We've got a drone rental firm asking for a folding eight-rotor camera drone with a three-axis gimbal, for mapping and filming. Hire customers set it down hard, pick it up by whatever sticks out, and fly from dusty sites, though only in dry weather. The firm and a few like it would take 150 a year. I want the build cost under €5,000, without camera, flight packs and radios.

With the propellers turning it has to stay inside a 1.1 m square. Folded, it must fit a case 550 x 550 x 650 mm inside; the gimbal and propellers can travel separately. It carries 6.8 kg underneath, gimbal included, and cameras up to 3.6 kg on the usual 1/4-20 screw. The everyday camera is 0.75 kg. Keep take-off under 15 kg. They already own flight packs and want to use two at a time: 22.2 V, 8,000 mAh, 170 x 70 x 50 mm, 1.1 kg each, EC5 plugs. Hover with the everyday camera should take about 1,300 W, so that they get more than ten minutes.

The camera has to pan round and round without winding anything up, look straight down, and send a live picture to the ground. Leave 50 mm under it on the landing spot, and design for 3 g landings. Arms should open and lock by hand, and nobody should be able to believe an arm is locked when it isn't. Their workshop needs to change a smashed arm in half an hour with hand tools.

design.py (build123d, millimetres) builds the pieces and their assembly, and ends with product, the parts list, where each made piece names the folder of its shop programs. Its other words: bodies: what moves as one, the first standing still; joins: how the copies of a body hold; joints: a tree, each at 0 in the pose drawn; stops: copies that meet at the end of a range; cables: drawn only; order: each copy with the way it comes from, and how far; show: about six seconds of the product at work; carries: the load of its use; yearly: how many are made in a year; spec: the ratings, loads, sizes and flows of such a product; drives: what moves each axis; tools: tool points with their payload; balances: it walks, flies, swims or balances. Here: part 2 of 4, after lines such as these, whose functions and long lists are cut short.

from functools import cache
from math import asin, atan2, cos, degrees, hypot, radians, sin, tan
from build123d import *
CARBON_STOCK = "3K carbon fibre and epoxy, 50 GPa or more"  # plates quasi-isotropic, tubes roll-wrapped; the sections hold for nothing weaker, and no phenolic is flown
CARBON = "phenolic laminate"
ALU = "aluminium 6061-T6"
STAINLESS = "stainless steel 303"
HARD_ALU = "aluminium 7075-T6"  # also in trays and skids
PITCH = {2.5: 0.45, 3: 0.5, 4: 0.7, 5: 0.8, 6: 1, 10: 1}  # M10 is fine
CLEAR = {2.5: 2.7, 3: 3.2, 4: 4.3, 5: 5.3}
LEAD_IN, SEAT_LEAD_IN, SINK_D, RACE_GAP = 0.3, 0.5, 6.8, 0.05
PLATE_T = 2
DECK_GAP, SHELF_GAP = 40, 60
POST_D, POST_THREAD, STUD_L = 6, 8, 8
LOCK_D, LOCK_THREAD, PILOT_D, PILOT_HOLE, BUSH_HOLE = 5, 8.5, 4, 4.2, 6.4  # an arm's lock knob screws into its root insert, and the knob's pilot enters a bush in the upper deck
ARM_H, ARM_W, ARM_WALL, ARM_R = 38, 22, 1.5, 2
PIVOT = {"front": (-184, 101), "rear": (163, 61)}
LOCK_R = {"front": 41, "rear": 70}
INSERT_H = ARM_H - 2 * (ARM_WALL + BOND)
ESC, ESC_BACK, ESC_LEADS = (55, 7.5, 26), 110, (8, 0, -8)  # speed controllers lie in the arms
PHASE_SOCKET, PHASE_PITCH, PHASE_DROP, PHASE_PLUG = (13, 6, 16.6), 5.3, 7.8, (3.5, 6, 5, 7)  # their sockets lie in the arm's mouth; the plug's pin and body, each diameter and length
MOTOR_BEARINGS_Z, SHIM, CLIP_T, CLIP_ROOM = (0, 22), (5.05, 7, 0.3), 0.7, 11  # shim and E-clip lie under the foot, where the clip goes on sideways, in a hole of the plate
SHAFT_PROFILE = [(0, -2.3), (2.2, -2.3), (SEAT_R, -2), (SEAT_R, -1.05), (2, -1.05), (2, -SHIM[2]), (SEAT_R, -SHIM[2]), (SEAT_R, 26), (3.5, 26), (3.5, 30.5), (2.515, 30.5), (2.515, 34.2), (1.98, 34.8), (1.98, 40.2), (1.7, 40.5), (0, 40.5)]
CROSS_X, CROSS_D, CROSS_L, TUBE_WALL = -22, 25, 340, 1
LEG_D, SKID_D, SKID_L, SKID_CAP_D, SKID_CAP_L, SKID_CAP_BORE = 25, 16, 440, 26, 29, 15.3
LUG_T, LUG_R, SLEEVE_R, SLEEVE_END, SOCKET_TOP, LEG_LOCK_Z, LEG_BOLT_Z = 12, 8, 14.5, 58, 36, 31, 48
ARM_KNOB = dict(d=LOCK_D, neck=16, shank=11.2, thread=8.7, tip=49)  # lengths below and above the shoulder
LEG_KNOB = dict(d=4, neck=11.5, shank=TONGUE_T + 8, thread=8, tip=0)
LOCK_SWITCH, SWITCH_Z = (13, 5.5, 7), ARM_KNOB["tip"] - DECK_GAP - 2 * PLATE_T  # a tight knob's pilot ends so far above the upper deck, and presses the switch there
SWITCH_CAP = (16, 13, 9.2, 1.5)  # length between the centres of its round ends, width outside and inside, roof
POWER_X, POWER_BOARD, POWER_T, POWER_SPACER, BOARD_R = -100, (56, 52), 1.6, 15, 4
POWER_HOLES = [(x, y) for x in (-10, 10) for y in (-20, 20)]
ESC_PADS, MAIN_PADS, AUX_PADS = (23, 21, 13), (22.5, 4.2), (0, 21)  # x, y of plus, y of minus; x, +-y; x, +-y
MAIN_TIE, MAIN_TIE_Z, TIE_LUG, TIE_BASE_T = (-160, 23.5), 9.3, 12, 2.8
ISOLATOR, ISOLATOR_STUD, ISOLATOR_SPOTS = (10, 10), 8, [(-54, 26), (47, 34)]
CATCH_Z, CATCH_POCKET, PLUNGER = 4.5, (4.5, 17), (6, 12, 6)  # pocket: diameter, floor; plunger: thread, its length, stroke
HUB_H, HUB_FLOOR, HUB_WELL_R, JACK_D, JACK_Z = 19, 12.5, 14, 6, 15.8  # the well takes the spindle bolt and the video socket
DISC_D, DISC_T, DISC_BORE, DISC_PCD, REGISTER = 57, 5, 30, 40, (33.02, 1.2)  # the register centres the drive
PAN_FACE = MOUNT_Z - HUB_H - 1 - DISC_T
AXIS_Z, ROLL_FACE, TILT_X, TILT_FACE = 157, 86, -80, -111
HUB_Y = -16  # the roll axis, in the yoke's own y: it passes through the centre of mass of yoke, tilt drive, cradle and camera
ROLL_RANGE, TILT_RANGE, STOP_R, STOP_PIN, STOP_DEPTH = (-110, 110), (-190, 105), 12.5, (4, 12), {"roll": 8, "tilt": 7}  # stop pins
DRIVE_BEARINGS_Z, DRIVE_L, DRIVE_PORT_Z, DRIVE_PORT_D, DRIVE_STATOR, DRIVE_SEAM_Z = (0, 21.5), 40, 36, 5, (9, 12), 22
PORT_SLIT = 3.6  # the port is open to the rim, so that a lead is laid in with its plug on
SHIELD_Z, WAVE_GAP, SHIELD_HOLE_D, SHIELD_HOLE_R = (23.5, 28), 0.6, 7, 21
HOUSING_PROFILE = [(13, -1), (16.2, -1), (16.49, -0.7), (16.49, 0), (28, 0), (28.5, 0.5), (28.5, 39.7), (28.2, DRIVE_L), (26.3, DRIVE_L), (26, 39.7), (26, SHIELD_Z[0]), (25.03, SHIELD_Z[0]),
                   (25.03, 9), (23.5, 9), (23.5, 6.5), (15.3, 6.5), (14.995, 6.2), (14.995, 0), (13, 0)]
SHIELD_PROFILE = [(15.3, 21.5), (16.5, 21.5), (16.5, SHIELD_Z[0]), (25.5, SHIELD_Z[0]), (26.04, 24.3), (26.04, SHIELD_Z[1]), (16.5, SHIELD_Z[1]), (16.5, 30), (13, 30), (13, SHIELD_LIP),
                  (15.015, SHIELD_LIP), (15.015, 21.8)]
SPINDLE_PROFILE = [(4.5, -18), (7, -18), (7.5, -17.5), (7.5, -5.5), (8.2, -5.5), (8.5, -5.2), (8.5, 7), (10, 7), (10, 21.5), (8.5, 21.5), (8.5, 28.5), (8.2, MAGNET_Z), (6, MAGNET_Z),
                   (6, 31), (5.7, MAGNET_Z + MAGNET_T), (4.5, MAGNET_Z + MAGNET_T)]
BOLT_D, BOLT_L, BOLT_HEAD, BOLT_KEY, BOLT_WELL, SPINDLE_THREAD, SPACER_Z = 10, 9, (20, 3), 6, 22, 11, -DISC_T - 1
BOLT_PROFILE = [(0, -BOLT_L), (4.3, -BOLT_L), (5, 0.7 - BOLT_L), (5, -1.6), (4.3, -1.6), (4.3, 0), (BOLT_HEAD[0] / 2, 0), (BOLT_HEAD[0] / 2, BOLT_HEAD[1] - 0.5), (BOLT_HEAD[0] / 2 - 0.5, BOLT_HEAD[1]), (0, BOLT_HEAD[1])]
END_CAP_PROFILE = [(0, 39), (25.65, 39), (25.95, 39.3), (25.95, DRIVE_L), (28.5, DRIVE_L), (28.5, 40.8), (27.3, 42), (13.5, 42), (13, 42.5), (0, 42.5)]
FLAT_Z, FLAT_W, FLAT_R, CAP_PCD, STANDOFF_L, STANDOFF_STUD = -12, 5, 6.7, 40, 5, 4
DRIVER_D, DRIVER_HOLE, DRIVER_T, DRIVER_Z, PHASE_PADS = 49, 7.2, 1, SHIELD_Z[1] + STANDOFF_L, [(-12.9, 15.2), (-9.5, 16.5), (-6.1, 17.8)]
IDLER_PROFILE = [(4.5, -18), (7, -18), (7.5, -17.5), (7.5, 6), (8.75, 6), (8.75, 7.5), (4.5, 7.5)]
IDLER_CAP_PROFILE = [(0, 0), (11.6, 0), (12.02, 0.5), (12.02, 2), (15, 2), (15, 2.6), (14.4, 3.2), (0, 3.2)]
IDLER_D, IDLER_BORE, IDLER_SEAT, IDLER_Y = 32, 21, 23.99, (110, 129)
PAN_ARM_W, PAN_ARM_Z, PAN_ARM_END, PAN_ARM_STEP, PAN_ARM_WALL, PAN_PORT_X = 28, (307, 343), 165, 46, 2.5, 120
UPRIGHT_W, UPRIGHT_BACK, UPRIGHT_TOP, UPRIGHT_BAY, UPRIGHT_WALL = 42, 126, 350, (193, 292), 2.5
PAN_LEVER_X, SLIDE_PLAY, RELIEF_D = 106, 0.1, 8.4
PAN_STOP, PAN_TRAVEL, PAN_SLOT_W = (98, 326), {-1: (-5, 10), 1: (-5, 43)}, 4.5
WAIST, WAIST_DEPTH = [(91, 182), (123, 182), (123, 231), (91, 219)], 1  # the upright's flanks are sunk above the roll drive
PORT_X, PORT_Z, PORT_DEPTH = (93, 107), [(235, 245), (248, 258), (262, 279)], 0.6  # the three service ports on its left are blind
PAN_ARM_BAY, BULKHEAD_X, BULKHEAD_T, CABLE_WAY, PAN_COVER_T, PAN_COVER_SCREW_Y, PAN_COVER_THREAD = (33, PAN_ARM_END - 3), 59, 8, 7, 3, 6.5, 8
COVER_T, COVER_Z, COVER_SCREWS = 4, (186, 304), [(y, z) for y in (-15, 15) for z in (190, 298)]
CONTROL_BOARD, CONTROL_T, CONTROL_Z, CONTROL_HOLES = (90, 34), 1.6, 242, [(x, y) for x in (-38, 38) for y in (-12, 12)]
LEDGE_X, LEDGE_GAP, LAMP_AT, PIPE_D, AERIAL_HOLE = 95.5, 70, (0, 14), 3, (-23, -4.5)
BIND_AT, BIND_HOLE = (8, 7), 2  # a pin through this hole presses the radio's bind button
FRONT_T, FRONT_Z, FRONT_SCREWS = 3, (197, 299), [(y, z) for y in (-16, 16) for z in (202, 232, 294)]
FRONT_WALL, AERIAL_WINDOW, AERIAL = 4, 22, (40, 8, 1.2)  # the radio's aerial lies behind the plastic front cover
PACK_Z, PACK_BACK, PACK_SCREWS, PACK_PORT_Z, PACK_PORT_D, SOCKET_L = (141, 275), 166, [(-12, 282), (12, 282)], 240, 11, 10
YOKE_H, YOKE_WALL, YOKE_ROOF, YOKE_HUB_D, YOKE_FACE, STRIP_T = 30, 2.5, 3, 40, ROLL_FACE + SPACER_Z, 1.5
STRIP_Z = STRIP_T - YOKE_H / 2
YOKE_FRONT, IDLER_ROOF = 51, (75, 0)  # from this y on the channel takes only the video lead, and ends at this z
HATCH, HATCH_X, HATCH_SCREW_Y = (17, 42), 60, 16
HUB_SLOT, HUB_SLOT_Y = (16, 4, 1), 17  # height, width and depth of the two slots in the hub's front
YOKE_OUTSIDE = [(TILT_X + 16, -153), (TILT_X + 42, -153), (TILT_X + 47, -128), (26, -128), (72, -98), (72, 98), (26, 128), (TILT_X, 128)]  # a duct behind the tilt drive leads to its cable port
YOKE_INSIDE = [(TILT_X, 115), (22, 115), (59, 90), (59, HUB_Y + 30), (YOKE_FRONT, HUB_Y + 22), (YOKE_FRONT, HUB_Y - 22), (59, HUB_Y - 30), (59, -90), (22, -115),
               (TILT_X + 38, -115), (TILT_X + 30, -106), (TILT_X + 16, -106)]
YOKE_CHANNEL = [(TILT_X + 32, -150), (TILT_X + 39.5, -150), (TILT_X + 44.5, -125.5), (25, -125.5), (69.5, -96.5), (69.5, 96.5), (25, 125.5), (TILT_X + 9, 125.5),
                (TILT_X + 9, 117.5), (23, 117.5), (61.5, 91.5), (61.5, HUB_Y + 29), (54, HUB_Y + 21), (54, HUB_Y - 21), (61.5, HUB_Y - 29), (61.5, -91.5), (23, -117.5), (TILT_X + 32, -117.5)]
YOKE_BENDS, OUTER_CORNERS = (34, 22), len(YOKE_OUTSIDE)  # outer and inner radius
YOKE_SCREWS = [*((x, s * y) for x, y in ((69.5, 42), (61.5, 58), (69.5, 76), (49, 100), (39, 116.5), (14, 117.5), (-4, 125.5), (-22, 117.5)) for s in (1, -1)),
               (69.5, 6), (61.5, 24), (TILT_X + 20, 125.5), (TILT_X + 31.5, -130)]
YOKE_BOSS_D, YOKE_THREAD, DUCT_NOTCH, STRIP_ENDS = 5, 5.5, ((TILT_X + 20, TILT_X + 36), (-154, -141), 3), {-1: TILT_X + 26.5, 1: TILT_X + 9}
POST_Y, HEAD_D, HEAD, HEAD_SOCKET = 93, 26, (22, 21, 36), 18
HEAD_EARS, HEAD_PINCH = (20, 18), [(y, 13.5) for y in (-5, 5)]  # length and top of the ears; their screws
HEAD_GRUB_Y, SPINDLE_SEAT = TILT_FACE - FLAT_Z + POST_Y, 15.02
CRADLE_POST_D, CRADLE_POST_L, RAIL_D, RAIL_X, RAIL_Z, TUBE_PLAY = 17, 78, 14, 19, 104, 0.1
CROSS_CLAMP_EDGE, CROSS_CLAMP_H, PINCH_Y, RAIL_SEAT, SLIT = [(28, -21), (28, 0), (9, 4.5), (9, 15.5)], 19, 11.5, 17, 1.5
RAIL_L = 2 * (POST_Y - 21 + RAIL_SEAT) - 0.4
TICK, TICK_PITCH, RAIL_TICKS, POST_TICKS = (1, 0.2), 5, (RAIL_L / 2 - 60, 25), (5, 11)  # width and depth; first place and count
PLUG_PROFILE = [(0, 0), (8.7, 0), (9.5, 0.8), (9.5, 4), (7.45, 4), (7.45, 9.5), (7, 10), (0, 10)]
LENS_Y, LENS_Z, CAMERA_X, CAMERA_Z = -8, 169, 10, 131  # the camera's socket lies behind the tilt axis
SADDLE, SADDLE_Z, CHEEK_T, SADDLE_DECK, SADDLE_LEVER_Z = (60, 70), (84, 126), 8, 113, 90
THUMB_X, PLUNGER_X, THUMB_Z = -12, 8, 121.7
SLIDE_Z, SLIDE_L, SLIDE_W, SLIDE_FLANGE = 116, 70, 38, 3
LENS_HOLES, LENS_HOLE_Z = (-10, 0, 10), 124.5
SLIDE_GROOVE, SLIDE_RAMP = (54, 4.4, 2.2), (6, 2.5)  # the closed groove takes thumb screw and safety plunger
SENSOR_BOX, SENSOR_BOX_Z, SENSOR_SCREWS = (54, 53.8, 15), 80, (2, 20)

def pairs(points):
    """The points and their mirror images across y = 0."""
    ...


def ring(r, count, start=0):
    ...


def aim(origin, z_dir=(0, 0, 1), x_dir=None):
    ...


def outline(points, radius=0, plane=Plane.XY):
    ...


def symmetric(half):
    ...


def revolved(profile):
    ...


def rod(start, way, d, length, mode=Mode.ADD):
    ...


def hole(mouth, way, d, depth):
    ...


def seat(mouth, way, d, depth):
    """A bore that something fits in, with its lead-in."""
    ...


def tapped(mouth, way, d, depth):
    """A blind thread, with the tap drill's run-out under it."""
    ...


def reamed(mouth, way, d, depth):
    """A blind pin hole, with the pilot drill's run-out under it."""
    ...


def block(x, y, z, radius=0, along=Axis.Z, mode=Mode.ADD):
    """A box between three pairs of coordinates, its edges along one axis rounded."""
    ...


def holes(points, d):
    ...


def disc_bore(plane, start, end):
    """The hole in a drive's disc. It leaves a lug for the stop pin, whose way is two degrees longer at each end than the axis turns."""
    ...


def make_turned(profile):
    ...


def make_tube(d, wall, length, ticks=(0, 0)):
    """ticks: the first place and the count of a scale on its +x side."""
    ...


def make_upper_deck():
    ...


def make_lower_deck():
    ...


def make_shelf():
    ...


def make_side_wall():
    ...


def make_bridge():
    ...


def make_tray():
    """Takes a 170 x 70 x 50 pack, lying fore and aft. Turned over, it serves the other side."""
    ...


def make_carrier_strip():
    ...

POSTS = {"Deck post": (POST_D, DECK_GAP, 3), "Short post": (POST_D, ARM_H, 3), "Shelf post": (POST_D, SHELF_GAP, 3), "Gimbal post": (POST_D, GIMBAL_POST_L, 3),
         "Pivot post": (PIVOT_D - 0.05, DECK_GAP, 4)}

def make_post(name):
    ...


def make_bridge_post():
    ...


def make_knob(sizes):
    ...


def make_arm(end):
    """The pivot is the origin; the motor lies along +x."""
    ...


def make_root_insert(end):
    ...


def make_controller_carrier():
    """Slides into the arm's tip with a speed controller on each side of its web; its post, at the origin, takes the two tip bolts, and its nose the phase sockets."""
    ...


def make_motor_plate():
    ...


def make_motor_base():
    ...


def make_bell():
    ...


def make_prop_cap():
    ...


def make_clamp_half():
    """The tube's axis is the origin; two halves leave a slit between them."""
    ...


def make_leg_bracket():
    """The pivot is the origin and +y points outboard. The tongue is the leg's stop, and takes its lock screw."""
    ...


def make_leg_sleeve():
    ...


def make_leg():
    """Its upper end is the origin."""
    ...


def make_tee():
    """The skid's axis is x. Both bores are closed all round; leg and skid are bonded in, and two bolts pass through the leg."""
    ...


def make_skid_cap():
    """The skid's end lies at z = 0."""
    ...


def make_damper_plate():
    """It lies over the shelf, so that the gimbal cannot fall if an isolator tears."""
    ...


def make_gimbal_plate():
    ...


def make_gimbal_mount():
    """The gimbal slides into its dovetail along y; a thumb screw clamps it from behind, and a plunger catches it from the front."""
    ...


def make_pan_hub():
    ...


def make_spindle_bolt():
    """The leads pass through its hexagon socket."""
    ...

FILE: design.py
def make_drive_housing():
    with BuildPart() as part:
        revolved(HOUSING_PROFILE)
        for x, y in ring(DISC_PCD / 2, 4, 45):
            hole((x, y, 0), (0, 0, 1), 3, 7)
        hole((0, 0, DRIVE_PORT_Z), (1, 0, 0), DRIVE_PORT_D, 30)
        block((0, 30), (-PORT_SLIT / 2, PORT_SLIT / 2), (DRIVE_PORT_Z, DRIVE_L), mode=Mode.SUBTRACT)
        with BuildSketch(Plane.XY.offset(DRIVE_SEAM_Z)):
            Circle(DISC_D)
            holes([(0, 0)], DISC_D - 0.6)
        extrude(amount=0.5, mode=Mode.SUBTRACT)
    return part.part


SHIELD_HOLES, CAP_SCREWS = ring(SHIELD_HOLE_R, 3), ring(CAP_PCD / 2, 3, 60)
PHASE_HOLE = SHIELD_HOLES[1]


def make_drive_shield():
    with BuildPart() as part:
        revolved(SHIELD_PROFILE)
        for x, y in CAP_SCREWS:
            hole((x, y, 23), (0, 0, 1), 3, 8)
        for x, y in SHIELD_HOLES:
            hole((x, y, 23), (0, 0, 1), SHIELD_HOLE_D, 8)
    return part.part


def make_spindle(profile, thread=0):
    """A hollow shaft with a sunk flat for its set screw, and so deep a thread in its end."""
    with BuildPart() as part:
        revolved(profile)
        block((FLAT_R, 10), (-10, 10), (FLAT_Z - FLAT_W / 2, FLAT_Z + FLAT_W / 2), mode=Mode.SUBTRACT)
        if thread:
            hole((0, 0, profile[0][1]), (0, 0, 1), BOLT_D, thread)
    return part.part


def make_drive_cap():
    with BuildPart() as part:
        revolved(END_CAP_PROFILE)
        with Locations(*[(x, y, 42) for x, y in CAP_SCREWS]):
            CounterSinkHole(CLEAR[3] / 2, SINK_D / 2, counter_sink_angle=90)
    return part.part


def make_drive_stator():
    with BuildPart() as part:
        with BuildSketch():
            Circle(25)
            holes([(0, 0)], 46)
            with PolarLocations(19.4, 12):
                Rectangle(8.2, 3.4)
        extrude(amount=DRIVE_STATOR[1])
        with BuildSketch(Plane.YZ.offset(17)):
            with Locations((0, DRIVE_STATOR[1] / 2)):
                RectangleRounded(7.4, DRIVE_STATOR[1] + 4, 2)
        turns = extrude(amount=5.4, mode=Mode.PRIVATE)
        with PolarLocations(0, 12):
            add(turns)
    return part.part


def make_pan_arm():
    """z is the craft's own. The drive hangs under the disc; the arm slides in the upright."""
    low, high, half = *PAN_ARM_Z, PAN_ARM_W / 2
    with BuildPart() as part:
        rod((0, 0, PAN_FACE), (0, 0, 1), DISC_D, DISC_T)
        block((0, PAN_ARM_STEP), (-half, half), (low, PAN_FACE + DISC_T))
        fillet([e for e in part.edges().filter_by(Axis.Z) if 20 < e.center().X < 30 and abs(e.center().Y) > 1], 5.5)
        block((20, PAN_ARM_END), (-half, half), (low, high), 3)
        hole((0, 0, PAN_FACE), (0, 0, -1), DISC_D + 0.2, 60)
        hole((0, 0, PAN_FACE), (0, 0, 1), DISC_BORE, DISC_T)
        hole((0, 0, PAN_FACE), (0, 0, 1), *REGISTER)
        for x, y in ring(DISC_PCD / 2, 4, 45):
            hole((x, y, PAN_FACE), (0, 0, 1), CLEAR[3], DISC_T)
            hole((x, y, PAN_FACE + 1.8), (0, 0, 1), 6, DISC_T)
        inside, way = (PAN_ARM_WALL - half, half - PAN_ARM_WALL), (-CABLE_WAY / 2, CABLE_WAY / 2)
        block(PAN_ARM_BAY, inside, (low, low + PAN_COVER_T), 5.5, mode=Mode.SUBTRACT)
        for x in ((PAN_ARM_BAY[0], BULKHEAD_X - BULKHEAD_T / 2), (BULKHEAD_X + BULKHEAD_T / 2, PAN_ARM_BAY[1])):
            block(x, inside, (low, high - 3), 5.5, mode=Mode.SUBTRACT)
        block((20, BULKHEAD_X + BULKHEAD_T), way, (low, low + 9), mode=Mode.SUBTRACT)
        for x, y in pairs([(BULKHEAD_X, PAN_COVER_SCREW_Y)]):
            tapped((x, y, low + PAN_COVER_T), (0, 0, 1), 3, PAN_COVER_THREAD)
        for side, (fore, aft) in PAN_TRAVEL.items():
            with BuildSketch(Plane.XZ):
                with Locations((PAN_STOP[0] + (fore + aft) / 2, PAN_STOP[1])):
                    SlotCenterToCenter(aft - fore, PAN_SLOT_W)
            extrude(amount=-side * half, mode=Mode.SUBTRACT)
    return part.part


def make_pan_arm_cover():
    """z = 0 is its inner face. It ends short of the upright, so that it comes off with the arm in place."""
    play = 0.2
    half = PAN_ARM_W / 2 - PAN_ARM_WALL - play
    with BuildPart() as part:
        block((PAN_ARM_BAY[0] + play, ROLL_FACE - 1), (-half, half), (0, PAN_COVER_T), 5.4)
        with Locations(*[(x, y, PAN_COVER_T) for x, y in pairs([(BULKHEAD_X, PAN_COVER_SCREW_Y)])]):
            CounterSinkHole(CLEAR[3] / 2, SINK_D / 2, counter_sink_angle=90)
    return part.part


def make_upright():
    """x = 0 lies on the pan axis, z is the craft's own. The bay is open to the back."""
    half, wide, (floor, roof) = UPRIGHT_W / 2, (PAN_ARM_W + SLIDE_PLAY) / 2, (PAN_ARM_Z[0], PAN_ARM_Z[1] + SLIDE_PLAY)
    with BuildPart() as part:
        with BuildSketch(Plane.YZ.offset(ROLL_FACE - DISC_T)):
            with Locations((0, AXIS_Z)):
                Circle(DISC_D / 2)
            with Locations((0, AXIS_Z + 19)):
                Rectangle(UPRIGHT_W, 38)
        extrude(amount=DISC_T)
        block((ROLL_FACE, UPRIGHT_BACK), (-half, half), (AXIS_Z + 20, UPRIGHT_TOP), 2, Axis.X)
        hole((ROLL_FACE, 0, AXIS_Z), (1, 0, 0), DISC_D + 0.2, 50)
        hole((ROLL_FACE, 0, AXIS_Z), (-1, 0, 0), *REGISTER)
        for y, z in ring(DISC_PCD / 2, 4, 45):
            hole((ROLL_FACE, y, AXIS_Z + z), (-1, 0, 0), CLEAR[3], DISC_T)
            hole((ROLL_FACE - 1.8, y, AXIS_Z + z), (-1, 0, 0), 6, DISC_T)
        add(disc_bore(Plane((ROLL_FACE - DISC_T, 0, AXIS_Z), (0, 1, 0), (1, 0, 0)), ROLL_RANGE[0] - 90, ROLL_RANGE[1] - 90), mode=Mode.SUBTRACT)
        between_ledges = CONTROL_Z - LEDGE_GAP / 2, CONTROL_Z + LEDGE_GAP / 2
        for x, z in ((LEDGE_X, (UPRIGHT_BAY[0] + 1, UPRIGHT_BAY[1])), (ROLL_FACE + FRONT_T + FRONT_WALL, between_ledges)):
            block((x, 130), (UPRIGHT_WALL - half, half - UPRIGHT_WALL), z, 5.5, Axis.X, Mode.SUBTRACT)
        block((ROLL_FACE, ROLL_FACE + FRONT_T), (-half, half), FRONT_Z, mode=Mode.SUBTRACT)
        block((ROLL_FACE, LEDGE_X), (-AERIAL_WINDOW / 2, AERIAL_WINDOW / 2), between_ledges, 5.5, Axis.X, Mode.SUBTRACT)
        hole((ROLL_FACE, -LAMP_AT[1], CONTROL_Z + LAMP_AT[0]), (1, 0, 0), CLEAR[3], LEDGE_X - ROLL_FACE)
        for y, z in FRONT_SCREWS:
            tapped((ROLL_FACE + FRONT_T, y, z), (1, 0, 0), 3, LEDGE_X - ROLL_FACE - FRONT_T)
        block((PAN_PORT_X - 10, 130), (-CABLE_WAY / 2, CABLE_WAY / 2), (AXIS_Z, floor + 1), mode=Mode.SUBTRACT)
        with BuildSketch(Plane.YZ.offset(ROLL_FACE)) as slide:
            with Locations((0, (floor + roof) / 2)):
                Rectangle(2 * wide, roof - floor)
            with Locations((0, floor + RELIEF_D / 2), (0, roof - RELIEF_D / 2)):  # the corners are relieved sideways, which leaves the arm its whole floor
                SlotCenterToCenter(2 * wide, RELIEF_D)
            fillet([v for v in slide.vertices() if abs(abs(v.X) - wide) < 0.01 and floor + 1 < v.Y < roof - 1], 1)
        extrude(amount=UPRIGHT_BACK - ROLL_FACE, mode=Mode.SUBTRACT)
        for z, y in CONTROL_HOLES:
            hole((LEDGE_X, y, CONTROL_Z + z), (-1, 0, 0), 3, LEDGE_X - ROLL_FACE)
        for y, z in COVER_SCREWS:
            tapped((UPRIGHT_BACK, y, z), (-1, 0, 0), 3, 8)
        hole((PAN_LEVER_X, 0, UPRIGHT_TOP), (0, 0, -1), 4, 10)
        for side in PAN_TRAVEL:
            hole((PAN_STOP[0], side * half, PAN_STOP[1]), (0, -side, 0), 4, half)
            extrude(outline(WAIST, 3.2, Plane.XZ.offset(-side * half)), WAIST_DEPTH, dir=(0, -side, 0), mode=Mode.SUBTRACT)
        for z in PORT_Z:
            block(PORT_X, (-half, PORT_DEPTH - half), z, 3.2, Axis.Y, Mode.SUBTRACT)
    return part.part


def make_front_cover():
    """Plastic, so that the aerial behind it can be heard. z = 0 is its inner face, and x the craft's z."""
    with BuildPart() as part:
        block((FRONT_Z[0] + 0.2, FRONT_Z[1] - 0.2), (-UPRIGHT_W / 2, UPRIGHT_W / 2), (0, FRONT_T), 1)
        for (z, y), d in ((LAMP_AT, PIPE_D), (BIND_AT, BIND_HOLE)):
            hole((CONTROL_Z + z, -y, 0), (0, 0, 1), d, FRONT_T)
        with Locations(*[(z, y, FRONT_T) for y, z in FRONT_SCREWS]):
            CounterSinkHole(CLEAR[3] / 2, SINK_D / 2, counter_sink_angle=90)
    return part.part


def make_upright_cover():
    """Closes the bay and carries the gimbal's battery."""
    half, back = UPRIGHT_W / 2, UPRIGHT_BACK + COVER_T
    with BuildPart() as part:
        block((UPRIGHT_BACK, back), (-half, half), COVER_Z, 2, Axis.X)
        block((UPRIGHT_BACK, back - 1.5), (3 - half, half - 3), (197, 274), 5.5, Axis.X, Mode.SUBTRACT)
        hole((UPRIGHT_BACK, 0, PACK_PORT_Z), (1, 0, 0), PACK_PORT_D, COVER_T)
        for y, z in PACK_SCREWS:
            hole((UPRIGHT_BACK, y, z), (1, 0, 0), 3, COVER_T)
        with Locations(*[aim((back, y, z), (1, 0, 0)) for y, z in COVER_SCREWS]):
            CounterSinkHole(CLEAR[3] / 2, SINK_D / 2, counter_sink_angle=90)
    return part.part


def rounded_bends(points, inset):
    """A plan of the yoke's band, or of the channel that lies inset in it: its four bends are swept, its other corners rounded."""
    with BuildSketch() as sketch:
        add(outline(points))
        for k, (x, y) in enumerate(points):
            bend = YOKE_BENDS[0] - inset if k < OUTER_CORNERS else YOKE_BENDS[1] + inset
            fillet(sketch.vertices().sort_by_distance((x, y))[0], bend if x > 0 and abs(y) > 60 else 2)
    return sketch.sketch

def yoke_plan():
    return rounded_bends(YOKE_OUTSIDE + YOKE_INSIDE, 0)


def make_yoke_channel():
    """The room that the cables run in. It opens downward under its cover, upward under the hatch, and by a notch to the tilt drive's port."""
    roof, floor = YOKE_H / 2 - YOKE_ROOF, -YOKE_H / 2 - 8
    with BuildPart() as part:
        with BuildSketch(Plane.XY.offset(roof)):
            add(rounded_bends(YOKE_CHANNEL, YOKE_WALL))
        extrude(amount=floor - roof)
        with Locations(*YOKE_SCREWS):
            Hole(YOKE_BOSS_D / 2)
        fillet(part.edges(Select.NEW).filter_by(Axis.Z), 1.5)
        fillet(part.edges().group_by(Axis.Z)[-1], 1)
        block((TILT_X, YOKE_FACE), (IDLER_ROOF[0], 140), (IDLER_ROOF[1], YOKE_H), 2, Axis.X, Mode.SUBTRACT)
        block((YOKE_FACE - HUB_FLOOR - 1, YOKE_FACE), (HUB_Y - 14, HUB_Y + 14), (floor, roof), 2, mode=Mode.SUBTRACT)  # boss under the spindle bolt
        block((HATCH_X - 4.5, HATCH_X + 4.5), (HUB_Y - 10, HUB_Y + 10), (0, YOKE_H / 2), 3)
        block(*DUCT_NOTCH[:2], (floor, DUCT_NOTCH[2]), 1, Axis.Y)
    return part.part


def make_yoke_outside():
    """z = 0 is the plane of the roll and tilt axes."""
    with BuildPart() as part:
        with BuildSketch(Plane.XY.offset(STRIP_Z)):
            add(yoke_plan())
        extrude(amount=YOKE_H - STRIP_T)
        rod((71, HUB_Y, 0), (1, 0, 0), YOKE_HUB_D, YOKE_FACE - 71)
        rod((TILT_X, TILT_FACE, 0), (0, 1, 0), DISC_D, DISC_T)
        rod((TILT_X, IDLER_Y[0], 0), (0, 1, 0), IDLER_D, IDLER_Y[1] - IDLER_Y[0])
        hole((TILT_X, TILT_FACE, 0), (0, -1, 0), DISC_D + 0.6, 50)
    return part.part


def tilt_bore():
    return disc_bore(Plane((TILT_X, TILT_FACE + DISC_T, 0), (1, 0, 0), (0, -1, 0)), -90 - TILT_RANGE[1], -90 - TILT_RANGE[0])


def make_yoke():
    """Cast in aluminium and used as cast, where large numbers would take a magnesium die casting"""
    inner, outer = IDLER_Y
    with BuildPart() as part:
        add(make_yoke_outside())
        add(make_yoke_channel(), mode=Mode.SUBTRACT)
        add(tilt_bore(), mode=Mode.SUBTRACT)
        hole((TILT_X, TILT_FACE, 0), (0, 1, 0), *REGISTER)
        hole((TILT_X, inner, 0), (0, 1, 0), IDLER_BORE, outer - inner)
        seat((TILT_X, outer, 0), (0, -1, 0), IDLER_SEAT, outer - inner - 2)
        seat((YOKE_FACE, HUB_Y, 0), (-1, 0, 0), SPINDLE_SEAT, HUB_FLOOR)
        hole((YOKE_FACE - HUB_FLOOR, HUB_Y, 0), (-1, 0, 0), BOLT_WELL, 30)
        for s in (-1, 1):
            hole((HATCH_X, HUB_Y + s * HATCH_SCREW_Y, YOKE_H / 2), (0, 0, -1), 3, YOKE_ROOF + 1)
            with BuildSketch(Plane.YZ.offset(YOKE_FRONT)):
                with Locations((HUB_Y + s * HUB_SLOT_Y, 0)):
                    SlotOverall(*HUB_SLOT[:2], rotation=90)
            extrude(amount=HUB_SLOT[2], mode=Mode.SUBTRACT)
        with Locations(*[aim((x, y, STRIP_Z), (0, 0, -1)) for x, y in YOKE_SCREWS]):
            CounterBoreHole((2.5 - PITCH[2.5]) / 2, 2.5 / 2, YOKE_THREAD, YOKE_THREAD + 3 * PITCH[2.5])  # M2.5, with the tap drill's run-out
        reamed((YOKE_FACE, HUB_Y, -STOP_R), (-1, 0, 0), STOP_PIN[0], STOP_DEPTH["roll"])
        hole((ROLL_FACE + FLAT_Z, HUB_Y, 0), (0, 0, 1), 4, 25)
        for x, z in ring(DISC_PCD / 2, 4, 45):
            hole((TILT_X + x, TILT_FACE, z), (0, 1, 0), CLEAR[3], DISC_T)
    return part.part


def make_yoke_cover():
    """An aluminium strip, screwed on once the leads are laid; it closes the channel to a box, which is stiff in torsion."""
    with BuildPart() as part:
        with BuildSketch():
            add(yoke_plan())
            for side, x in STRIP_ENDS.items():
                with Locations((x, side * 130)):
                    Rectangle(40, 60, align=(Align.MAX, Align.CENTER), mode=Mode.SUBTRACT)
            with Locations((YOKE_FACE, HUB_Y)):
                RectangleRounded(19, YOKE_HUB_D - 6, 1, mode=Mode.SUBTRACT)
            holes(YOKE_SCREWS, CLEAR[2.5])
        extrude(amount=STRIP_T)
    return part.part


def make_yoke_hatch():
    """Closes the opening through which the leads are turned into the roll spindle."""
    with BuildPart() as part:
        with BuildSketch():
            RectangleRounded(*HATCH, 3)
            holes(pairs([(0, HATCH_SCREW_Y)]), CLEAR[3])
        extrude(amount=PLATE_T)
    return part.part


def make_tilt_head():
    """The tilt axis is y, and the shaft enters from -y; two screws draw the slit shut on it."""
    (long, wide, drop), face = HEAD, -HEAD[1] / 2
    with BuildPart() as part:
        with BuildSketch(Plane.XZ) as side:
            Circle(HEAD_D / 2)
            Rectangle(long, drop, align=(Align.CENTER, Align.MAX))
            Rectangle(*HEAD_EARS, align=(Align.CENTER, Align.MIN))
            fillet([v for v in side.vertices() if 1 < abs(v.Y) < HEAD_D / 2], 5.2)
            fillet(side.vertices().group_by(Axis.Y)[0], 3)
            fillet(side.vertices().group_by(Axis.Y)[-1], 1)
        extrude(amount=wide / 2, both=True)
        seat((0, face, 0), (0, 1, 0), SPINDLE_SEAT, wide)
        block((-SLIT / 2, SLIT / 2), (-wide, wide), (0, HEAD_EARS[1]), mode=Mode.SUBTRACT)
        reamed((0, face, -STOP_R), (0, 1, 0), STOP_PIN[0], STOP_DEPTH["tilt"])
        seat((0, 0, -drop), (0, 0, 1), CRADLE_POST_D + TUBE_PLAY, drop - HEAD_SOCKET)
        for s in (-1, 1):
            hole((0, HEAD_GRUB_Y, 0), (s, 0, 0), 4, long)
        for y, z in HEAD_PINCH:
            hole((-long, y, z), (1, 0, 0), CLEAR[3], 2 * long)
    return part.part


def make_cross_clamp():
    """The post's axis is z and +y points outboard."""
    with BuildPart() as part:
        extrude(outline(CROSS_CLAMP_EDGE + [(-x, y) for x, y in reversed(CROSS_CLAMP_EDGE)], 3.2), CROSS_CLAMP_H / 2, both=True)
        seat((0, 0, CROSS_CLAMP_H / 2), (0, 0, -1), CRADLE_POST_D + TUBE_PLAY, CROSS_CLAMP_H)
        block((-10, 10), (-30, -12), (-10, 10), 3.5, mode=Mode.SUBTRACT)
        block((-SLIT / 2, SLIT / 2), (0, 20), (-10, 10), mode=Mode.SUBTRACT)
        for s in (-1, 1):
            seat((s * RAIL_X, CROSS_CLAMP_EDGE[0][1], 0), (0, 1, 0), RAIL_D + TUBE_PLAY, RAIL_SEAT)
        hole((0, PINCH_Y, 0), (1, 0, 0), 3, 10)
        hole((0, PINCH_Y, 0), (-1, 0, 0), CLEAR[3], 10)
    return part.part


def make_saddle():
    """Slides on both rails; x = 0 lies under the tilt axis, y = 0 under the lens."""
    (long, wide), (low, top) = SADDLE, SADDLE_Z
    with BuildPart() as part:
        block((-long / 2, long / 2), (-wide / 2, wide / 2), (low, top), 2)
        block((-long, long), (CHEEK_T - wide / 2, wide / 2 - CHEEK_T), (low, SADDLE_DECK), mode=Mode.SUBTRACT)
        block((-long, long), (-SLIDE_W / 2 - 0.1, SLIDE_W / 2 + 0.1), (SLIDE_Z, top), mode=Mode.SUBTRACT)
        block((-long, long), (-SLIDE_W / 2 - 3.2, SLIDE_W / 2 + 3.2), (SLIDE_Z, SLIDE_Z + SLIDE_FLANGE), mode=Mode.SUBTRACT)
        block((-RAIL_X - SLIT / 2, -RAIL_X + SLIT / 2), (-wide, wide), (low, RAIL_Z), mode=Mode.SUBTRACT)
        for s in (-1, 1):
            seat((s * RAIL_X, -wide / 2, RAIL_Z), (0, 1, 0), RAIL_D + TUBE_PLAY, wide)
            hole((-long / 2, s * (wide - CHEEK_T) / 2, SADDLE_LEVER_Z), (1, 0, 0), CLEAR[4], long / 2 - RAIL_X)
            tapped((-RAIL_X, s * (wide - CHEEK_T) / 2, SADDLE_LEVER_Z), (1, 0, 0), 4, 11)
        for x in SENSOR_SCREWS:
            hole((x, -wide / 2, SADDLE_LEVER_Z - 1), (0, 1, 0), CLEAR[3], wide)
        for x, d in ((THUMB_X, 4), (PLUNGER_X, PLUNGER[0])):
            hole((x, -wide / 2, THUMB_Z), (0, 1, 0), d, wide / 2)
    return part.part


def make_camera_plate():
    """The ramps at its ends push the safety plunger back, which then drops into the closed groove."""
    end, flank, (ramp, rise), (long, wide, deep) = SLIDE_L / 2, SLIDE_W / 2, SLIDE_RAMP, SLIDE_GROOVE
    with BuildPart() as part:
        block((-end, end), (-flank - 3, flank + 3), (SLIDE_Z, SLIDE_Z + SLIDE_FLANGE - 0.15), 2)
        plan = symmetric([(-end, flank - rise), (ramp - end, flank), (end - ramp, flank), (end, flank - rise)])
        extrude(outline(plan, 1, Plane.XY.offset(SLIDE_Z)), CAMERA_Z - SLIDE_Z, dir=(0, 0, 1))
        block((3 - end, end - 3), (4.5 - flank, flank - 4.5), (SLIDE_Z, CAMERA_Z - 4), 5.5, mode=Mode.SUBTRACT)
        block((-14, 22), (-3.3, 3.3), (SLIDE_Z, CAMERA_Z), 3.25, mode=Mode.SUBTRACT)  # for the 1/4-20 UNC camera screw
        with BuildSketch(Plane.XZ.offset(flank)):
            with Locations((0, THUMB_Z)):
                SlotOverall(long, wide)
        extrude(amount=-deep, mode=Mode.SUBTRACT)
        for y in LENS_HOLES:  # for a lens support
            hole((-end, y, LENS_HOLE_Z), (1, 0, 0), 3, 5)
    return part.part


def make_sensor_box():
    long, wide, high = SENSOR_BOX
    with BuildPart() as part:
        block((-long / 2, long / 2), (-wide / 2, wide / 2), (0, high), 2, Axis.Y)
        block((2 - long / 2, long), (-18, 18), (2, high - 2), mode=Mode.SUBTRACT)
        block((-long / 2 - 1, 0.5 - long / 2), (-11, 11), (3, high - 3), mode=Mode.SUBTRACT)
        for x in SENSOR_SCREWS:
            for s in (-1, 1):
                hole((x, s * wide / 2, SADDLE_LEVER_Z - 1 - SENSOR_BOX_Z), (0, -s, 0), 2.3, 10)
    return part.part


def make_switch_cap():
    """Stands on z = 0 over a lock bush; +x points to the arm's tip, and the switch's lead leaves at the other end."""
    long, wide, room, roof = SWITCH_CAP
    ceiling = SWITCH_Z + 1 + LOCK_SWITCH[2]
    with BuildPart() as part:
        for d, high, mode in ((wide, ceiling + roof, Mode.ADD), (room, ceiling, Mode.SUBTRACT)):
            with BuildSketch():
                with Locations((-long / 2, 0)):
                    SlotCenterToCenter(long, d)
            extrude(amount=high, mode=mode)
        hole((-long - wide / 2, 0, 2), (1, 0, 0), 2.4, 4)
    return part.part


def make_power_board():
    with BuildPart() as part:
        with BuildSketch():
            RectangleRounded(*POWER_BOARD, BOARD_R)
            holes(POWER_HOLES, CLEAR[3])
            holes(pairs([(s * MAIN_PADS[0], MAIN_PADS[1]) for s in (-1, 1)]), 4.4)
            holes(pairs([(s * ESC_PADS[0], y) for s in (-1, 1) for y in ESC_PADS[1:]]), 2.4)
            holes(pairs([AUX_PADS]), 1.75)
        extrude(amount=POWER_T)
    return part.part


def make_control_board():
    with BuildPart() as part:
        with BuildSketch():
            RectangleRounded(*CONTROL_BOARD, BOARD_R)
            holes([*CONTROL_HOLES, AERIAL_HOLE], CLEAR[3])
        extrude(amount=CONTROL_T)
    return part.part


def make_driver_board():
    with BuildPart() as part:
        with BuildSketch():
            Circle(DRIVER_D / 2)
            holes([(0, 0)], DRIVER_HOLE)
            holes(CAP_SCREWS, CLEAR[3])
        extrude(amount=DRIVER_T)
    return part.part


# ================================================================ bought parts
def make_screw(standard, d, length):
    with BuildPart() as part:
        if standard == "ISO4762":
            head = {2.5: 4.5, 3: 5.5, 4: 7}[d] / 2
            crown, top = [(head, 0), (head, 0.9 * d), (0.9 * head, d)], d
        elif standard == "ISO7380":
            crown, top = [(0.95 * d, 0), (0.95 * d, 0.08 * d), (0.8 * d, 0.3 * d), (0.4 * d, 0.55 * d)], 0.55 * d
        elif standard == "TAPPING":
            crown, top = [(2.8, 0), (2.8, 1.4), (1.8, 2.2)], 2.2
        else:
            crown, top = [(1.12 * d, 0)] if standard == "ISO10642" else [(d / 2, 0)], 0
        neck = [(d / 2, -0.62 * d)] if standard == "ISO10642" else [(d / 2, 0)] * (top > 0)
        revolved([(0, -length), (0.38 * d, -length), (d / 2, 0.12 * d - length), *neck, *crown, (0, top)])
        with BuildSketch(Plane.XY.offset(top)):
            RegularPolygon(d * (0.42 if standard == "ISO4762" else 0.27), 6, major_radius=False)
        extrude(amount=-0.45 * d, mode=Mode.SUBTRACT)
    return part.part


def make_lock_nut(d):
    flats, body, high = {2.5: (5, 2, 2.75), 3: (5.5, 2.4, 4)}[d]
    with BuildPart() as part:
        with BuildSketch():
            RegularPolygon(flats / 2, 6, major_radius=False)
        extrude(amount=body)
        rod((0, 0, 0), (0, 0, 1), flats - 0.4, high)
        hole((0, 0, 0), (0, 0, 1), d, high)
    return part.part


def make_ring(bore, outside, high):
    return make_turned([(bore / 2, 0), (outside / 2, 0), (outside / 2, high), (bore / 2, high)])


def make_bearing_ring(sizes, outer):
    bore, outside, wide, inner = sizes
    groove = lambda gap: [(inner / 2 + gap, wide / 2 - 1 + gap), (inner / 2 - 0.5 + gap, wide / 2 - 1 + gap), (inner / 2 - 0.5 + gap, wide / 2 + 1 - gap), (inner / 2 + gap, wide / 2 + 1 - gap)]
    if not outer:
        return make_turned([(bore / 2, 0), (inner / 2, 0), *groove(0), (inner / 2, wide), (bore / 2, wide)])
    land, shield = (outside - (inner - bore)) / 2, inner / 2 + RACE_GAP
    return make_turned([(land, 0), (outside / 2, 0), (outside / 2, wide), (land, wide), (land, wide - 0.3), (shield, wide - 0.3), *groove(RACE_GAP)[::-1], (shield, 0.3), (land, 0.3)])


def make_isolator():
    """A silicone bobbin, bonded between two steel discs with an M3 stud each; it stands on z = 0."""
    d, high = ISOLATOR
    half = [(0, -ISOLATOR_STUD), (1.1, -ISOLATOR_STUD), (1.5, 0.4 - ISOLATOR_STUD), (1.5, 0), (d / 2, 0), (d / 2, 1), (d / 2 - 0.2, 1.5)]
    return make_turned(half + [(r, high - z) for r, z in reversed(half)])


def make_o_ring(bore, cord):
    with BuildPart() as part:
        Torus((bore + cord) / 2, cord / 2)
    return part.part


def make_standoff():
    with BuildPart() as part:
        with BuildSketch():
            RegularPolygon(2.5, 6, major_radius=False)
        extrude(amount=STANDOFF_L)
        rod((0, 0, 0), (0, 0, -1), 3, STANDOFF_STUD)
        hole((0, 0, STANDOFF_L), (0, 0, -1), 3, STANDOFF_STUD)
    return part.part


def make_plunger():
    """Its lever draws the sprung pin back; the pin points to -z and the lever to +x. It is no joint"""
    d, long, stroke = PLUNGER
    with BuildPart() as part:
        revolved([(0, -long - stroke), (1, -long - stroke), (1.5, 0.8 - long - stroke), (1.5, -long), (d / 2 - 0.6, -long), (d / 2, 0.6 - long), (d / 2, 0), (4.2, 0), (4.2, 3), (3, 3), (3, 4), (4.2, 4), (4.2, 9), (0, 9)])
        extrude(outline([(2, 4.5), (9, 6), (17, 8), (17, 10.5), (9, 9), (2, 9)], 0.6, Plane.XZ), 3, both=True)
    return part.part


def make_tail_trim():
    """Covers the sawn end of an arm, at x = 0, and lines its mouth."""
    with BuildPart() as part:
        for grown, x, long in ((ARM_WALL, -1, 1), (0.1, 0, 2.5)):
            with BuildSketch(Plane.YZ.offset(x)):
                RectangleRounded(ARM_W - 2 * (ARM_WALL - grown), ARM_H - 2 * (ARM_WALL - grown), ARM_R - ARM_WALL + grown)
                RectangleRounded(ARM_W - 2 * ARM_WALL - 1.2, ARM_H - 2 * ARM_WALL - 1.2, 0.5, mode=Mode.SUBTRACT)
            extrude(amount=long)
    return part.part


def make_speed_controller():
    """Its three phase leads leave its +x end."""
    long, thick, wide = ESC
    return make_case(long, wide, thick)


def make_phase_socket():
    """Its three mouths lie at x = 0, one over the other."""
    long, thick, high = PHASE_SOCKET
    with BuildPart() as part:
        block((-long, 0), (-thick / 2, thick / 2), (-high / 2, high / 2), 1, Axis.X)
        for k in (-1, 0, 1):
            hole((0, 0, k * PHASE_PITCH), (-1, 0, 0), PHASE_PLUG[0], PHASE_PLUG[1] + 0.5)
    return part.part


def make_phase_plug():
    """Its sprung pin points to -z."""
    pin, deep, body, long = PHASE_PLUG
    return make_turned([(0, -deep), (1.2, -deep), (pin / 2 + 0.02, 0.8 - deep), (pin / 2 + 0.02, 0), (body / 2, 0), (body / 2, long - 2), (1.6, long), (0, long)])


def make_lock_switch():
    """Its plunger, drawn pressed, ends at z = 0."""
    long, wide, high = LOCK_SWITCH
    with BuildPart() as part:
        block((3 - long, 3), (-wide / 2, wide / 2), (1, 1 + high))
        rod((0, 0, 0), (0, 0, 1), 2, 2)
    return part.part


def make_e_clip():
    with BuildPart() as part:
        add(make_ring(4, 9, CLIP_T))
        block((0, 6), (-1.7, 1.7), (0, CLIP_T), mode=Mode.SUBTRACT)
    return part.part


def make_case(long, wide, high, radius=2):
    """A cased or sleeved module, standing on z = 0."""
    with BuildPart() as part:
        block((-long / 2, long / 2), (-wide / 2, wide / 2), (0, high), radius)
        chamfer(part.edges().group_by(Axis.Z)[-1], 0.8)
    return part.part


def make_flight_controller():
    with BuildPart() as part:
        add(make_case(45.5, 32.5, 18.5))
        for s in (-1, 1):  # sockets for the servo plugs
            block((s * 18, s * 24), (-13, 13), (3, 12), mode=Mode.SUBTRACT)
    return part.part


def make_puck():
    with BuildPart() as part:
        revolved([(0, 0), (25, 0), (25, 8), (24.5, 8.3), (24.5, 16), (23, 18), (0, 18)])
        rod((-22, 0, 11), (-1, 0, 0), 6, 8)
    return part.part


def make_antenna():
    """SMA plug along x, a knee, and the rod hanging down."""
    with BuildPart() as part:
        rod((0, 0, 0), (1, 0, 0), 9, 9)
        rod((0, 0, 0), (1, 0, 0), 7, 26)
        with Locations((24, 0, 0)):
            add(make_turned([(0, 4), (3.5, 4), (4.2, 3), (4.2, -20), (3.4, -82), (2, -84), (0, -84)]))
    return part.part


def make_plug():
    """EC5; the leads enter at z = 0."""
    with BuildPart() as part:
        for s in (-1, 1):
            rod((s * 5, 0, 0), (0, 0, 1), 9.6, 24)
        block((-5, 5), (-3, 3), (0, 24))
        for s in (-1, 1):
            hole((s * 5, 0, 24), (0, 0, -1), 7.6, 11)
    return part.part


def make_slip_ring(rotor):
    """Its flange lies on the spindle's end, at z = 0."""
    if rotor:
        return make_turned([(0, -12), (2.5, -12), (2.5, 1), (2, 1), (2, 5.5), (1.6, 6), (0, 6)])
    return make_turned([(0, -17), (4.45, -17), (4.45, 0), (6, 0), (6, 0.8), (2.55, 0.8), (2.55, -12.05), (0, -12.05)])


def make_wing_lever(stud):
    """M4 clamp lever; the stud points to -z and the handle to +x."""
    with BuildPart() as part:
        revolved([(0, -stud), (1.6, -stud), (2, 0.4 - stud), (2, 0), (4, 0), (5, 3), (5, 10), (4.2, 11), (2, 11), (2, 10), (0, 10)])
        extrude(outline([(3, 4), (10, 6), (23, 9), (24, 13), (20, 13), (3, 10.5)], 0.8, Plane.XZ), 1.8, both=True)
    return part.part


def make_cam_lever():
    """M3 quick-release lever, shut; its handle wraps round the clamp on the +x side."""
    with BuildPart() as part:
        revolved([(0, -17), (1.5, -17), (1.5, 0), (3.8, 0), (3.8, 2), (0, 2)])
        rod((0, -7, 6.8), (0, 1, 0), 10.6, 14)
        extrude(outline([(2, 11), (7, 9), (9, -2), (9, -22), (7, -36), (4.6, -35.5), (6, -21), (6, -2), (3, 4)], 0.9, Plane.XZ), 7, both=True)
        block((4, 12), (-3, 3), (-18, 3), mode=Mode.SUBTRACT)
    return part.part


def make_cable_tie(high, screwed):
    """A tie on its base, which has a lug for an M3 screw or is self-adhesive; the leads run along x, at the height high."""
    with BuildPart() as part:
        block((-4.5, 4.5), (-4.5, 4.5 + TIE_LUG * screwed), (0, TIE_BASE_T), 1)
        rod((-1.8, 0, high), (1, 0, 0), 2 * (high - 2.3), 3.6)
        hole((-2, 0, high), (1, 0, 0), 2 * (high - 3.3), 4)
        if screwed:
            hole((0, TIE_LUG, 0), (0, 0, 1), CLEAR[3], TIE_BASE_T)
    return part.part


def make_thumb_screw(d, length, head, high):
    return make_turned([(0, -length), (d / 2 - 0.3, -length), (d / 2, 0.3 - length), (d / 2, 0), (head / 2 - 0.5, 0), (head / 2, 0.5), (head / 2, high - 0.5), (head / 2 - 0.5, high), (0, high)])


def make_gimbal_pack():
    front, half, (low, top) = UPRIGHT_BACK + COVER_T, UPRIGHT_W / 2, PACK_Z
    with BuildPart() as part:
        block((front, PACK_BACK - 3), (-half, half), (low, top), 3)
        for z in (low, top - 16):
            block((front + 8, PACK_BACK), (-half - 1, half + 1), (z, z + (6 if z == low else 16)), 2)
        block((front, front + 4), (-half + 2, half - 2), (top - 2, top + 13))
        for s in (-1, 1):
            for z in (152, 184, 216):
                block((front + 6, PACK_BACK - 8), (s * (half - 1.2), s * (half + 2)), (z, z + 27), mode=Mode.SUBTRACT)
                block((front + 9, PACK_BACK - 11), (s * (half - 2), s * (half - 0.2)), (z + 12, z + 15))
            block((front + 8, front + 22), (s * (half - 1.5), s * (half + 2)), (252, 257), mode=Mode.SUBTRACT)
        for y, z in PACK_SCREWS:
            hole((front, y, z), (1, 0, 0), CLEAR[3], 4)
        rod((front, 0, PACK_PORT_Z), (-1, 0, 0), 7, 5)
    return part.part


def make_pack_socket():
    """Its mouth lies at z = 0, and its flange bears on the inside of the cover."""
    r = PACK_PORT_D / 2 - 0.05
    return make_turned([(3.6, 0), (r, 0), (r, 1.5), (7, 1.5), (7, 3), (r, 3), (r, SOCKET_L), (0, SOCKET_L), (0, 6), (3.6, 6)])


def lofted(levels):
    """Rounded rectangles (z, x0, x1, y0, y1, radius), one over the other."""
    sections = []
    for z, x0, x1, y0, y1, radius in levels:
        with BuildSketch(Plane.XY.offset(z)) as section:
            with Locations(((x0 + x1) / 2, (y0 + y1) / 2)):
                RectangleRounded(x1 - x0, y1 - y0, radius)
        sections.append(section.sketch)
    loft(sections)


def make_camera():
    """Mirrorless body; the origin is its 1/4-20 socket and the lens looks to -x."""
    with BuildPart() as part:
        lofted([(0, -15, 23, -45, 79, 8), (6, -17, 25, -48, 82, 10), (40, -17, 25, -48, 83, 10), (70, -16, 24, -47, 82, 10), (80, -12, 21, -42, 74, 10), (85, -8, 17, -33, 58, 9)])
        lofted([(1, -38, 10, 53, 79, 11), (8, -42, 12, 50, 81, 13), (45, -43, 12, 50, 81.5, 13), (62, -44, 12, 49, 81, 13), (74, -36, 12, 51, 78, 12), (82, -18, 12, 54, 72, 8)])
        lofted([(69, -26, 27, -31, 31, 6), (80, -31, 28, -27, 27, 6), (92, -26, 28, -21, 21, 6), (101, -8, 26, -15, 15, 5)])
        block((24, 44), (-19, 19), (70, 98), 6, Axis.X)
        block((2, 22), (-10, 10), (99, 104))
        block((2, 23), (-7, 7), (102, 105), mode=Mode.SUBTRACT)
        block((24, 28), (-42, 44), (6, 64), 3, Axis.X)
        rod((-10, 0, LENS_Z - CAMERA_Z), (-1, 0, 0), 66, 12)
        for x, y, d, top in ((4, 42, 21, 100), (4, -34, 20, 93), (-10, 64, 13, 85), (-27, 65, 10, 81)):  # mode dial, drive dial, wheel, shutter button
            rod((x, y, 72), (0, 0, 1), d, top - 72)
            rod((x, y, top), (0, 0, 1), d / 3, 1)
        for y in (-52, 80):  # strap lugs
            block((-2, 4), (y, y + 7), (66, 74), 2, Axis.X)
        rod((-16, -38, 30), (-1, 0, 0), 9, 3)
        hole((0, 0, 0), (0, 0, 1), 6.35, 7)
    return part.part


def make_lens():
    grooves = [p for z in (6, 10, 28, 40) for p in ((30, z), (29.2, z + 0.2), (29.2, z + 1), (30, z + 1.2))]
    with BuildPart() as part:
        revolved([(0, 0), (30, 0), *grooves, (30, 48), (28.5, 49), (28.5, 53), (26, 53), (26, 50.5), (17, 49.5), (14, 46), (0, 46)])
    return part.part


def make_lens_glass():
    with BuildPart() as part:
        with BuildSketch(Plane.XZ):
            with BuildLine():
                Polyline((0, 3), (0, 0), (13.5, 0))
                RadiusArc((13.5, 0), (0, 3), -32)
            make_face()
        revolve(axis=Axis.Z)
    return part.part


STICKS, TOGGLES = [(-54, 98), (54, 98)], [(-72, 148), (-53, 153), (53, 153), (72, 148)]


def make_pilot_radio():
    """It stands on z = 0 and faces -y."""
    edge = [(65, 0), (75, 17), (90, 24), (91, 150), (84, 165), (40, 178), (28, 190)]
    with BuildPart() as part:
        extrude(outline(edge + [(-x, z) for x, z in reversed(edge)], 6, Plane.XZ), -48)
        chamfer(part.faces().sort_by(Axis.Y)[0].edges(), 3)
        block((-40, 40), (-2, 2), (8, 55), 3, Axis.Y)
        block((-35, 35), (-3, -1), (14, 48), mode=Mode.SUBTRACT)
        for x, z in STICKS:
            rod((x, 2, z), (0, -1, 0), 56, 4)
            hole((x, -2, z), (0, 1, 0), 50, 7)
            rod((x - 20, 11, z), (1, 0, 0), 26, 40)
        for x, z, long, high in ((-21, 76, 5, 11), (21, 76, 5, 11), (-45, 66, 12, 5), (45, 66, 12, 5)):  # trims
            block((x - long / 2, x + long / 2), (-3, 1), (z - high / 2, z + high / 2))
        for s in (-1, 1):  # seam over each stick, lamp and speaker slots
            block((s * 31, s * 86), (-1, 0.6), (132, 133), mode=Mode.SUBTRACT)
            block((s * 10, s * 22), (-1, 1), (115, 118), 1.2, Axis.Y)
        for x in (-9, 0, 9):
            block((x - 3, x + 3), (-1, 1.5), (108, 110), mode=Mode.SUBTRACT)
        for x, z in ring(9.5, 4):  # keys round the dial
            rod((65 + x, 1, 40 + z), (0, -1, 0), 4, 2.6)
        rod((65, 1, 40), (0, -1, 0), 27, 2)
        hole((65, -1, 40), (0, 1, 0), 12, 0.6)
        block((-20, 20), (4, 34), (178, 202), 5)
        block((-8, 8), (-1, 20), (180, 204), 2)
        rod((0, 26, 204), (1, 0, 0.14), 9, 62)
        block((-54, 54), (34, 38), (188, 202))
    return part.part


def make_pilot_fittings():
    """Sticks, switches, knobs and carrying handle."""
    with BuildPart() as part:
        for x, z in STICKS:
            rod((x, -2, z), (0, -1, 0), 4, 14)
            rod((x, -14, z), (0, -1, 0), 9, 14)
        for x, z in TOGGLES:
            rod((x, 0, z), (0, -1, 0), 9, 3)
            rod((x, -2, z), (0, -1, 0.2), 3, 14)
        for s in (-1, 1):
            rod((s * 18, 0, 150), (0, -1, 0), 11, 9)
            rod((s * 78, 22, 168), (s * 0.35, 0, 1), 9, 5)
            rod((s * 79, 22, 171), (s * 0.35, 0, 1), 3.5, 27)
            rod((s * 78, 9, 168), (s * 0.35, 0, 1), 8, 4)
            rod((s * 79, 9, 171), (s * 0.35, 0, 1), 3, 13)
            rod((s * 49, 43, 176), (0, 0, 1), 4, 40)
        rod((-50, 43, 215), (1, 0, 0), 4.4, 100)
        block((-14, 14), (-3, 0), (87, 102))
        extrude(outline([(-23, 122), (23, 122), (29, 135), (-29, 135)], plane=Plane.XZ), 1.5)
        rod((0, 0, 70), (0, -1, 0), 10, 7)
    return part.part


def make_gimbal_radio():
    """It lies on its back, the sticks upward."""
    with BuildPart() as part:
        lofted([(0, -68, 68, -72, 84, 26), (10, -78, 78, -80, 92, 31), (25.6, -84, 84, -86, 98, 35)])
        lofted([(25, -82.5, 82.5, -84.5, 96.5, 34), (27, -82.5, 82.5, -84.5, 96.5, 34)])  # seam of the two shells
        lofted([(26.4, -84, 84, -86, 98, 35), (40, -84, 84, -81, 96, 34), (48, -82, 82, -66, 91, 30)])
        for s in (-1, 1):
            hole((s * 51, 38, 48), (0, 0, -1), 56, 8)
            block((s * 51 - 18, s * 51 + 18), (29, 47), (36, 46), 4, Axis.X)
        block((-52, 8), (-42, -22), (47, 50), 6)
        block((-32, -20), (-38, -26), (49, 53), 2)
        rod((-3, -32, 49), (0, 0, 1), 6, 1.6)
        for x in (16, 24, 32):  # charge lamps
            hole((x, -28, 48), (0, 0, -1), 3, 0.6)
        block((-4, 4), (-87, -82), (24, 28), 1, Axis.Y, Mode.SUBTRACT)  # charging port
        rod((4, 90, 40), (0, 1, 0), 11, 24)
        rod((6, 110, 43), (-1, -0.05, 0.3), 7, 80)
    return part.part


def make_gimbal_radio_fittings():
    with BuildPart() as part:
        for s in (-1, 1):
            rod((s * 51, 38, 46), (0, 0, 1), 5, 12)
            for k in range(4):  # a stick's grip has four ribs
                rod((s * 51, 38, 57 + 4.2 * k), (0, 0, 1), 8, 3.4)
            rod((s * 51, 38, 57), (0, 0, 1), 6.5, 16)
            rod((s * 66, 74, 48), (0, 0, 1), 8, 3)
            rod((s * 66, 74, 50), (0, 0.2, 1), 3, 13)
        rod((0, 20, 48), (0, 0, 1), 7, 9)
    return part.part


# ================================================================ parts list: how each piece is drawn, and what it is
WEAVE, BLACK, RED, PLASTIC = "#2c2d2b plastic", "#1a1a1c anodised aluminium", "#b3202c anodised aluminium", "#171718 plastic"
shapes, pieces = {}, {}


def made(name, shape, material, finish, folder=None, **facts):
    shapes[name], pieces[name] = shape, {"folder": folder or name.lower().replace(" ", "_"), "material": material, "finish": finish, **facts}


def bought(name, shape, sold_as, finish=None, **facts):
    shapes[name], pieces[name] = shape, {"bought": sold_as, **({"finish": finish} if finish else {}), **facts}


def thread(male, d, pitch, start, end):
    return [{"male": male, "d": d, "pitch": pitch, "from": start, "to": end}]

for name, shape in {"Upper deck": make_upper_deck, "Lower deck": make_lower_deck, "Shelf": make_shelf, "Side wall": make_side_wall, "Bridge": make_bridge,
                    "Carrier strip": make_carrier_strip, "Motor plate": make_motor_plate, "Gimbal plate": make_gimbal_plate, "Pan arm cover": make_pan_arm_cover, "Yoke hatch": make_yoke_hatch,
                    "Front arm": lambda: make_arm("front"), "Rear arm": lambda: make_arm("rear"), "Leg": make_leg,
                    "Cross tube": lambda: make_tube(CROSS_D, TUBE_WALL, CROSS_L), "Cradle post": lambda: make_tube(CRADLE_POST_D, TUBE_WALL, CRADLE_POST_L, POST_TICKS),
                    "Cradle rail": lambda: make_tube(RAIL_D, TUBE_WALL, RAIL_L, RAIL_TICKS)}.items():
    made(name, shape, CARBON, WEAVE, stock=CARBON_STOCK)
made("Battery tray", make_tray, HARD_ALU, BLACK)
made("Damper plate", make_damper_plate, HARD_ALU, BLACK)
made("Skid", lambda: make_tube(SKID_D, TUBE_WALL, SKID_L), HARD_ALU, BLACK)
for name, shape in {"Front root insert": lambda: make_root_insert("front"), "Rear root insert": lambda: make_root_insert("rear"), "Motor base": make_motor_base, "Motor bell": make_bell,
                    "Controller carrier": make_controller_carrier, "Propeller cap": make_prop_cap, "Clamp half": make_clamp_half, "Leg bracket": make_leg_bracket, "Gimbal mount": make_gimbal_mount,
                    "Pan hub": make_pan_hub, "Drive housing": make_drive_housing, "Drive shield": make_drive_shield, "Drive cap": make_drive_cap, "Pan arm": make_pan_arm,
                    "Upright": make_upright, "Upright cover": make_upright_cover, "Idler cap": lambda: make_turned(IDLER_CAP_PROFILE), "Tilt head": make_tilt_head,
                    "Cross clamp": make_cross_clamp, "Post plug": lambda: make_turned(PLUG_PROFILE), "Saddle": make_saddle, "Camera plate": make_camera_plate}.items():
    made(name, shape, ALU, BLACK)
for end in PIVOT:
    pieces[f"{end.title()} root insert"]["threads"] = thread(False, LOCK_D, PITCH[LOCK_D], [LOCK_R[end], 0, -INSERT_H / 2], [LOCK_R[end], 0, LOCK_THREAD - INSERT_H / 2])
for name in POSTS:
    made(name, lambda name=name: make_post(name), ALU, BLACK)
pieces["Deck post"]["threads"] = thread(False, 3, PITCH[3], [0, 0, DECK_GAP], [0, 0, DECK_GAP - POST_THREAD - 1.5])
made("Bridge post", make_bridge_post, ALU, BLACK, threads=thread(True, 3, PITCH[3], [0, 0, -STUD_L], [0, 0, -1.2]))
for name, sizes in (("Arm lock knob", ARM_KNOB), ("Leg lock knob", LEG_KNOB)):
    made(name, lambda sizes=sizes: make_knob(sizes), HARD_ALU, RED, threads=thread(True, sizes["d"], PITCH[sizes["d"]], [0, 0, sizes["shank"]], [0, 0, sizes["shank"] - sizes["thread"]]))
made("Leg sleeve", make_leg_sleeve, ALU, BLACK, threads=thread(False, 4, PITCH[4], [0, -SLEEVE_R, -LEG_LOCK_Z], [0, 11 - SLEEVE_R, -LEG_LOCK_Z]))
made("Motor shaft", lambda: make_turned(SHAFT_PROFILE), STAINLESS, "stainless steel")
made("Drive spindle", lambda: make_spindle(SPINDLE_PROFILE, SPINDLE_THREAD), HARD_ALU, "aluminium",
     threads=thread(False, BOLT_D, PITCH[BOLT_D], [0, 0, SPINDLE_PROFILE[0][1]], [0, 0, SPINDLE_PROFILE[0][1] + SPINDLE_THREAD]))
made("Spindle bolt", make_spindle_bolt, STAINLESS, "stainless steel", threads=thread(True, BOLT_D, PITCH[BOLT_D], [0, 0, -BOLT_L], [0, 0, BOLT_PROFILE[3][1]]))
made("Idler pin", lambda: make_spindle(IDLER_PROFILE), STAINLESS, "stainless steel")
made("Yoke", make_yoke, "aluminium A356", "#1a1a1c paint")
made("Yoke cover", make_yoke_cover, "aluminium 5052-H32", BLACK)
made("Front cover", make_front_cover, "ABS", PLASTIC)
made("Tee", make_tee, "PA12", PLASTIC)
made("Sensor box", make_sensor_box, "PA12", PLASTIC)
made("Switch cap", make_switch_cap, "PA12", PLASTIC)
made("Front skid cap", make_skid_cap, "rubber EPDM", "black rubber", "skid_cap")
made("Rear skid cap", make_skid_cap, "rubber EPDM", "#d8352a rubber", "skid_cap")
made("Power board", make_power_board, "FR4", "#e6e2c8 plastic")
made("Gimbal control board", make_control_board, "FR4", "green plastic")
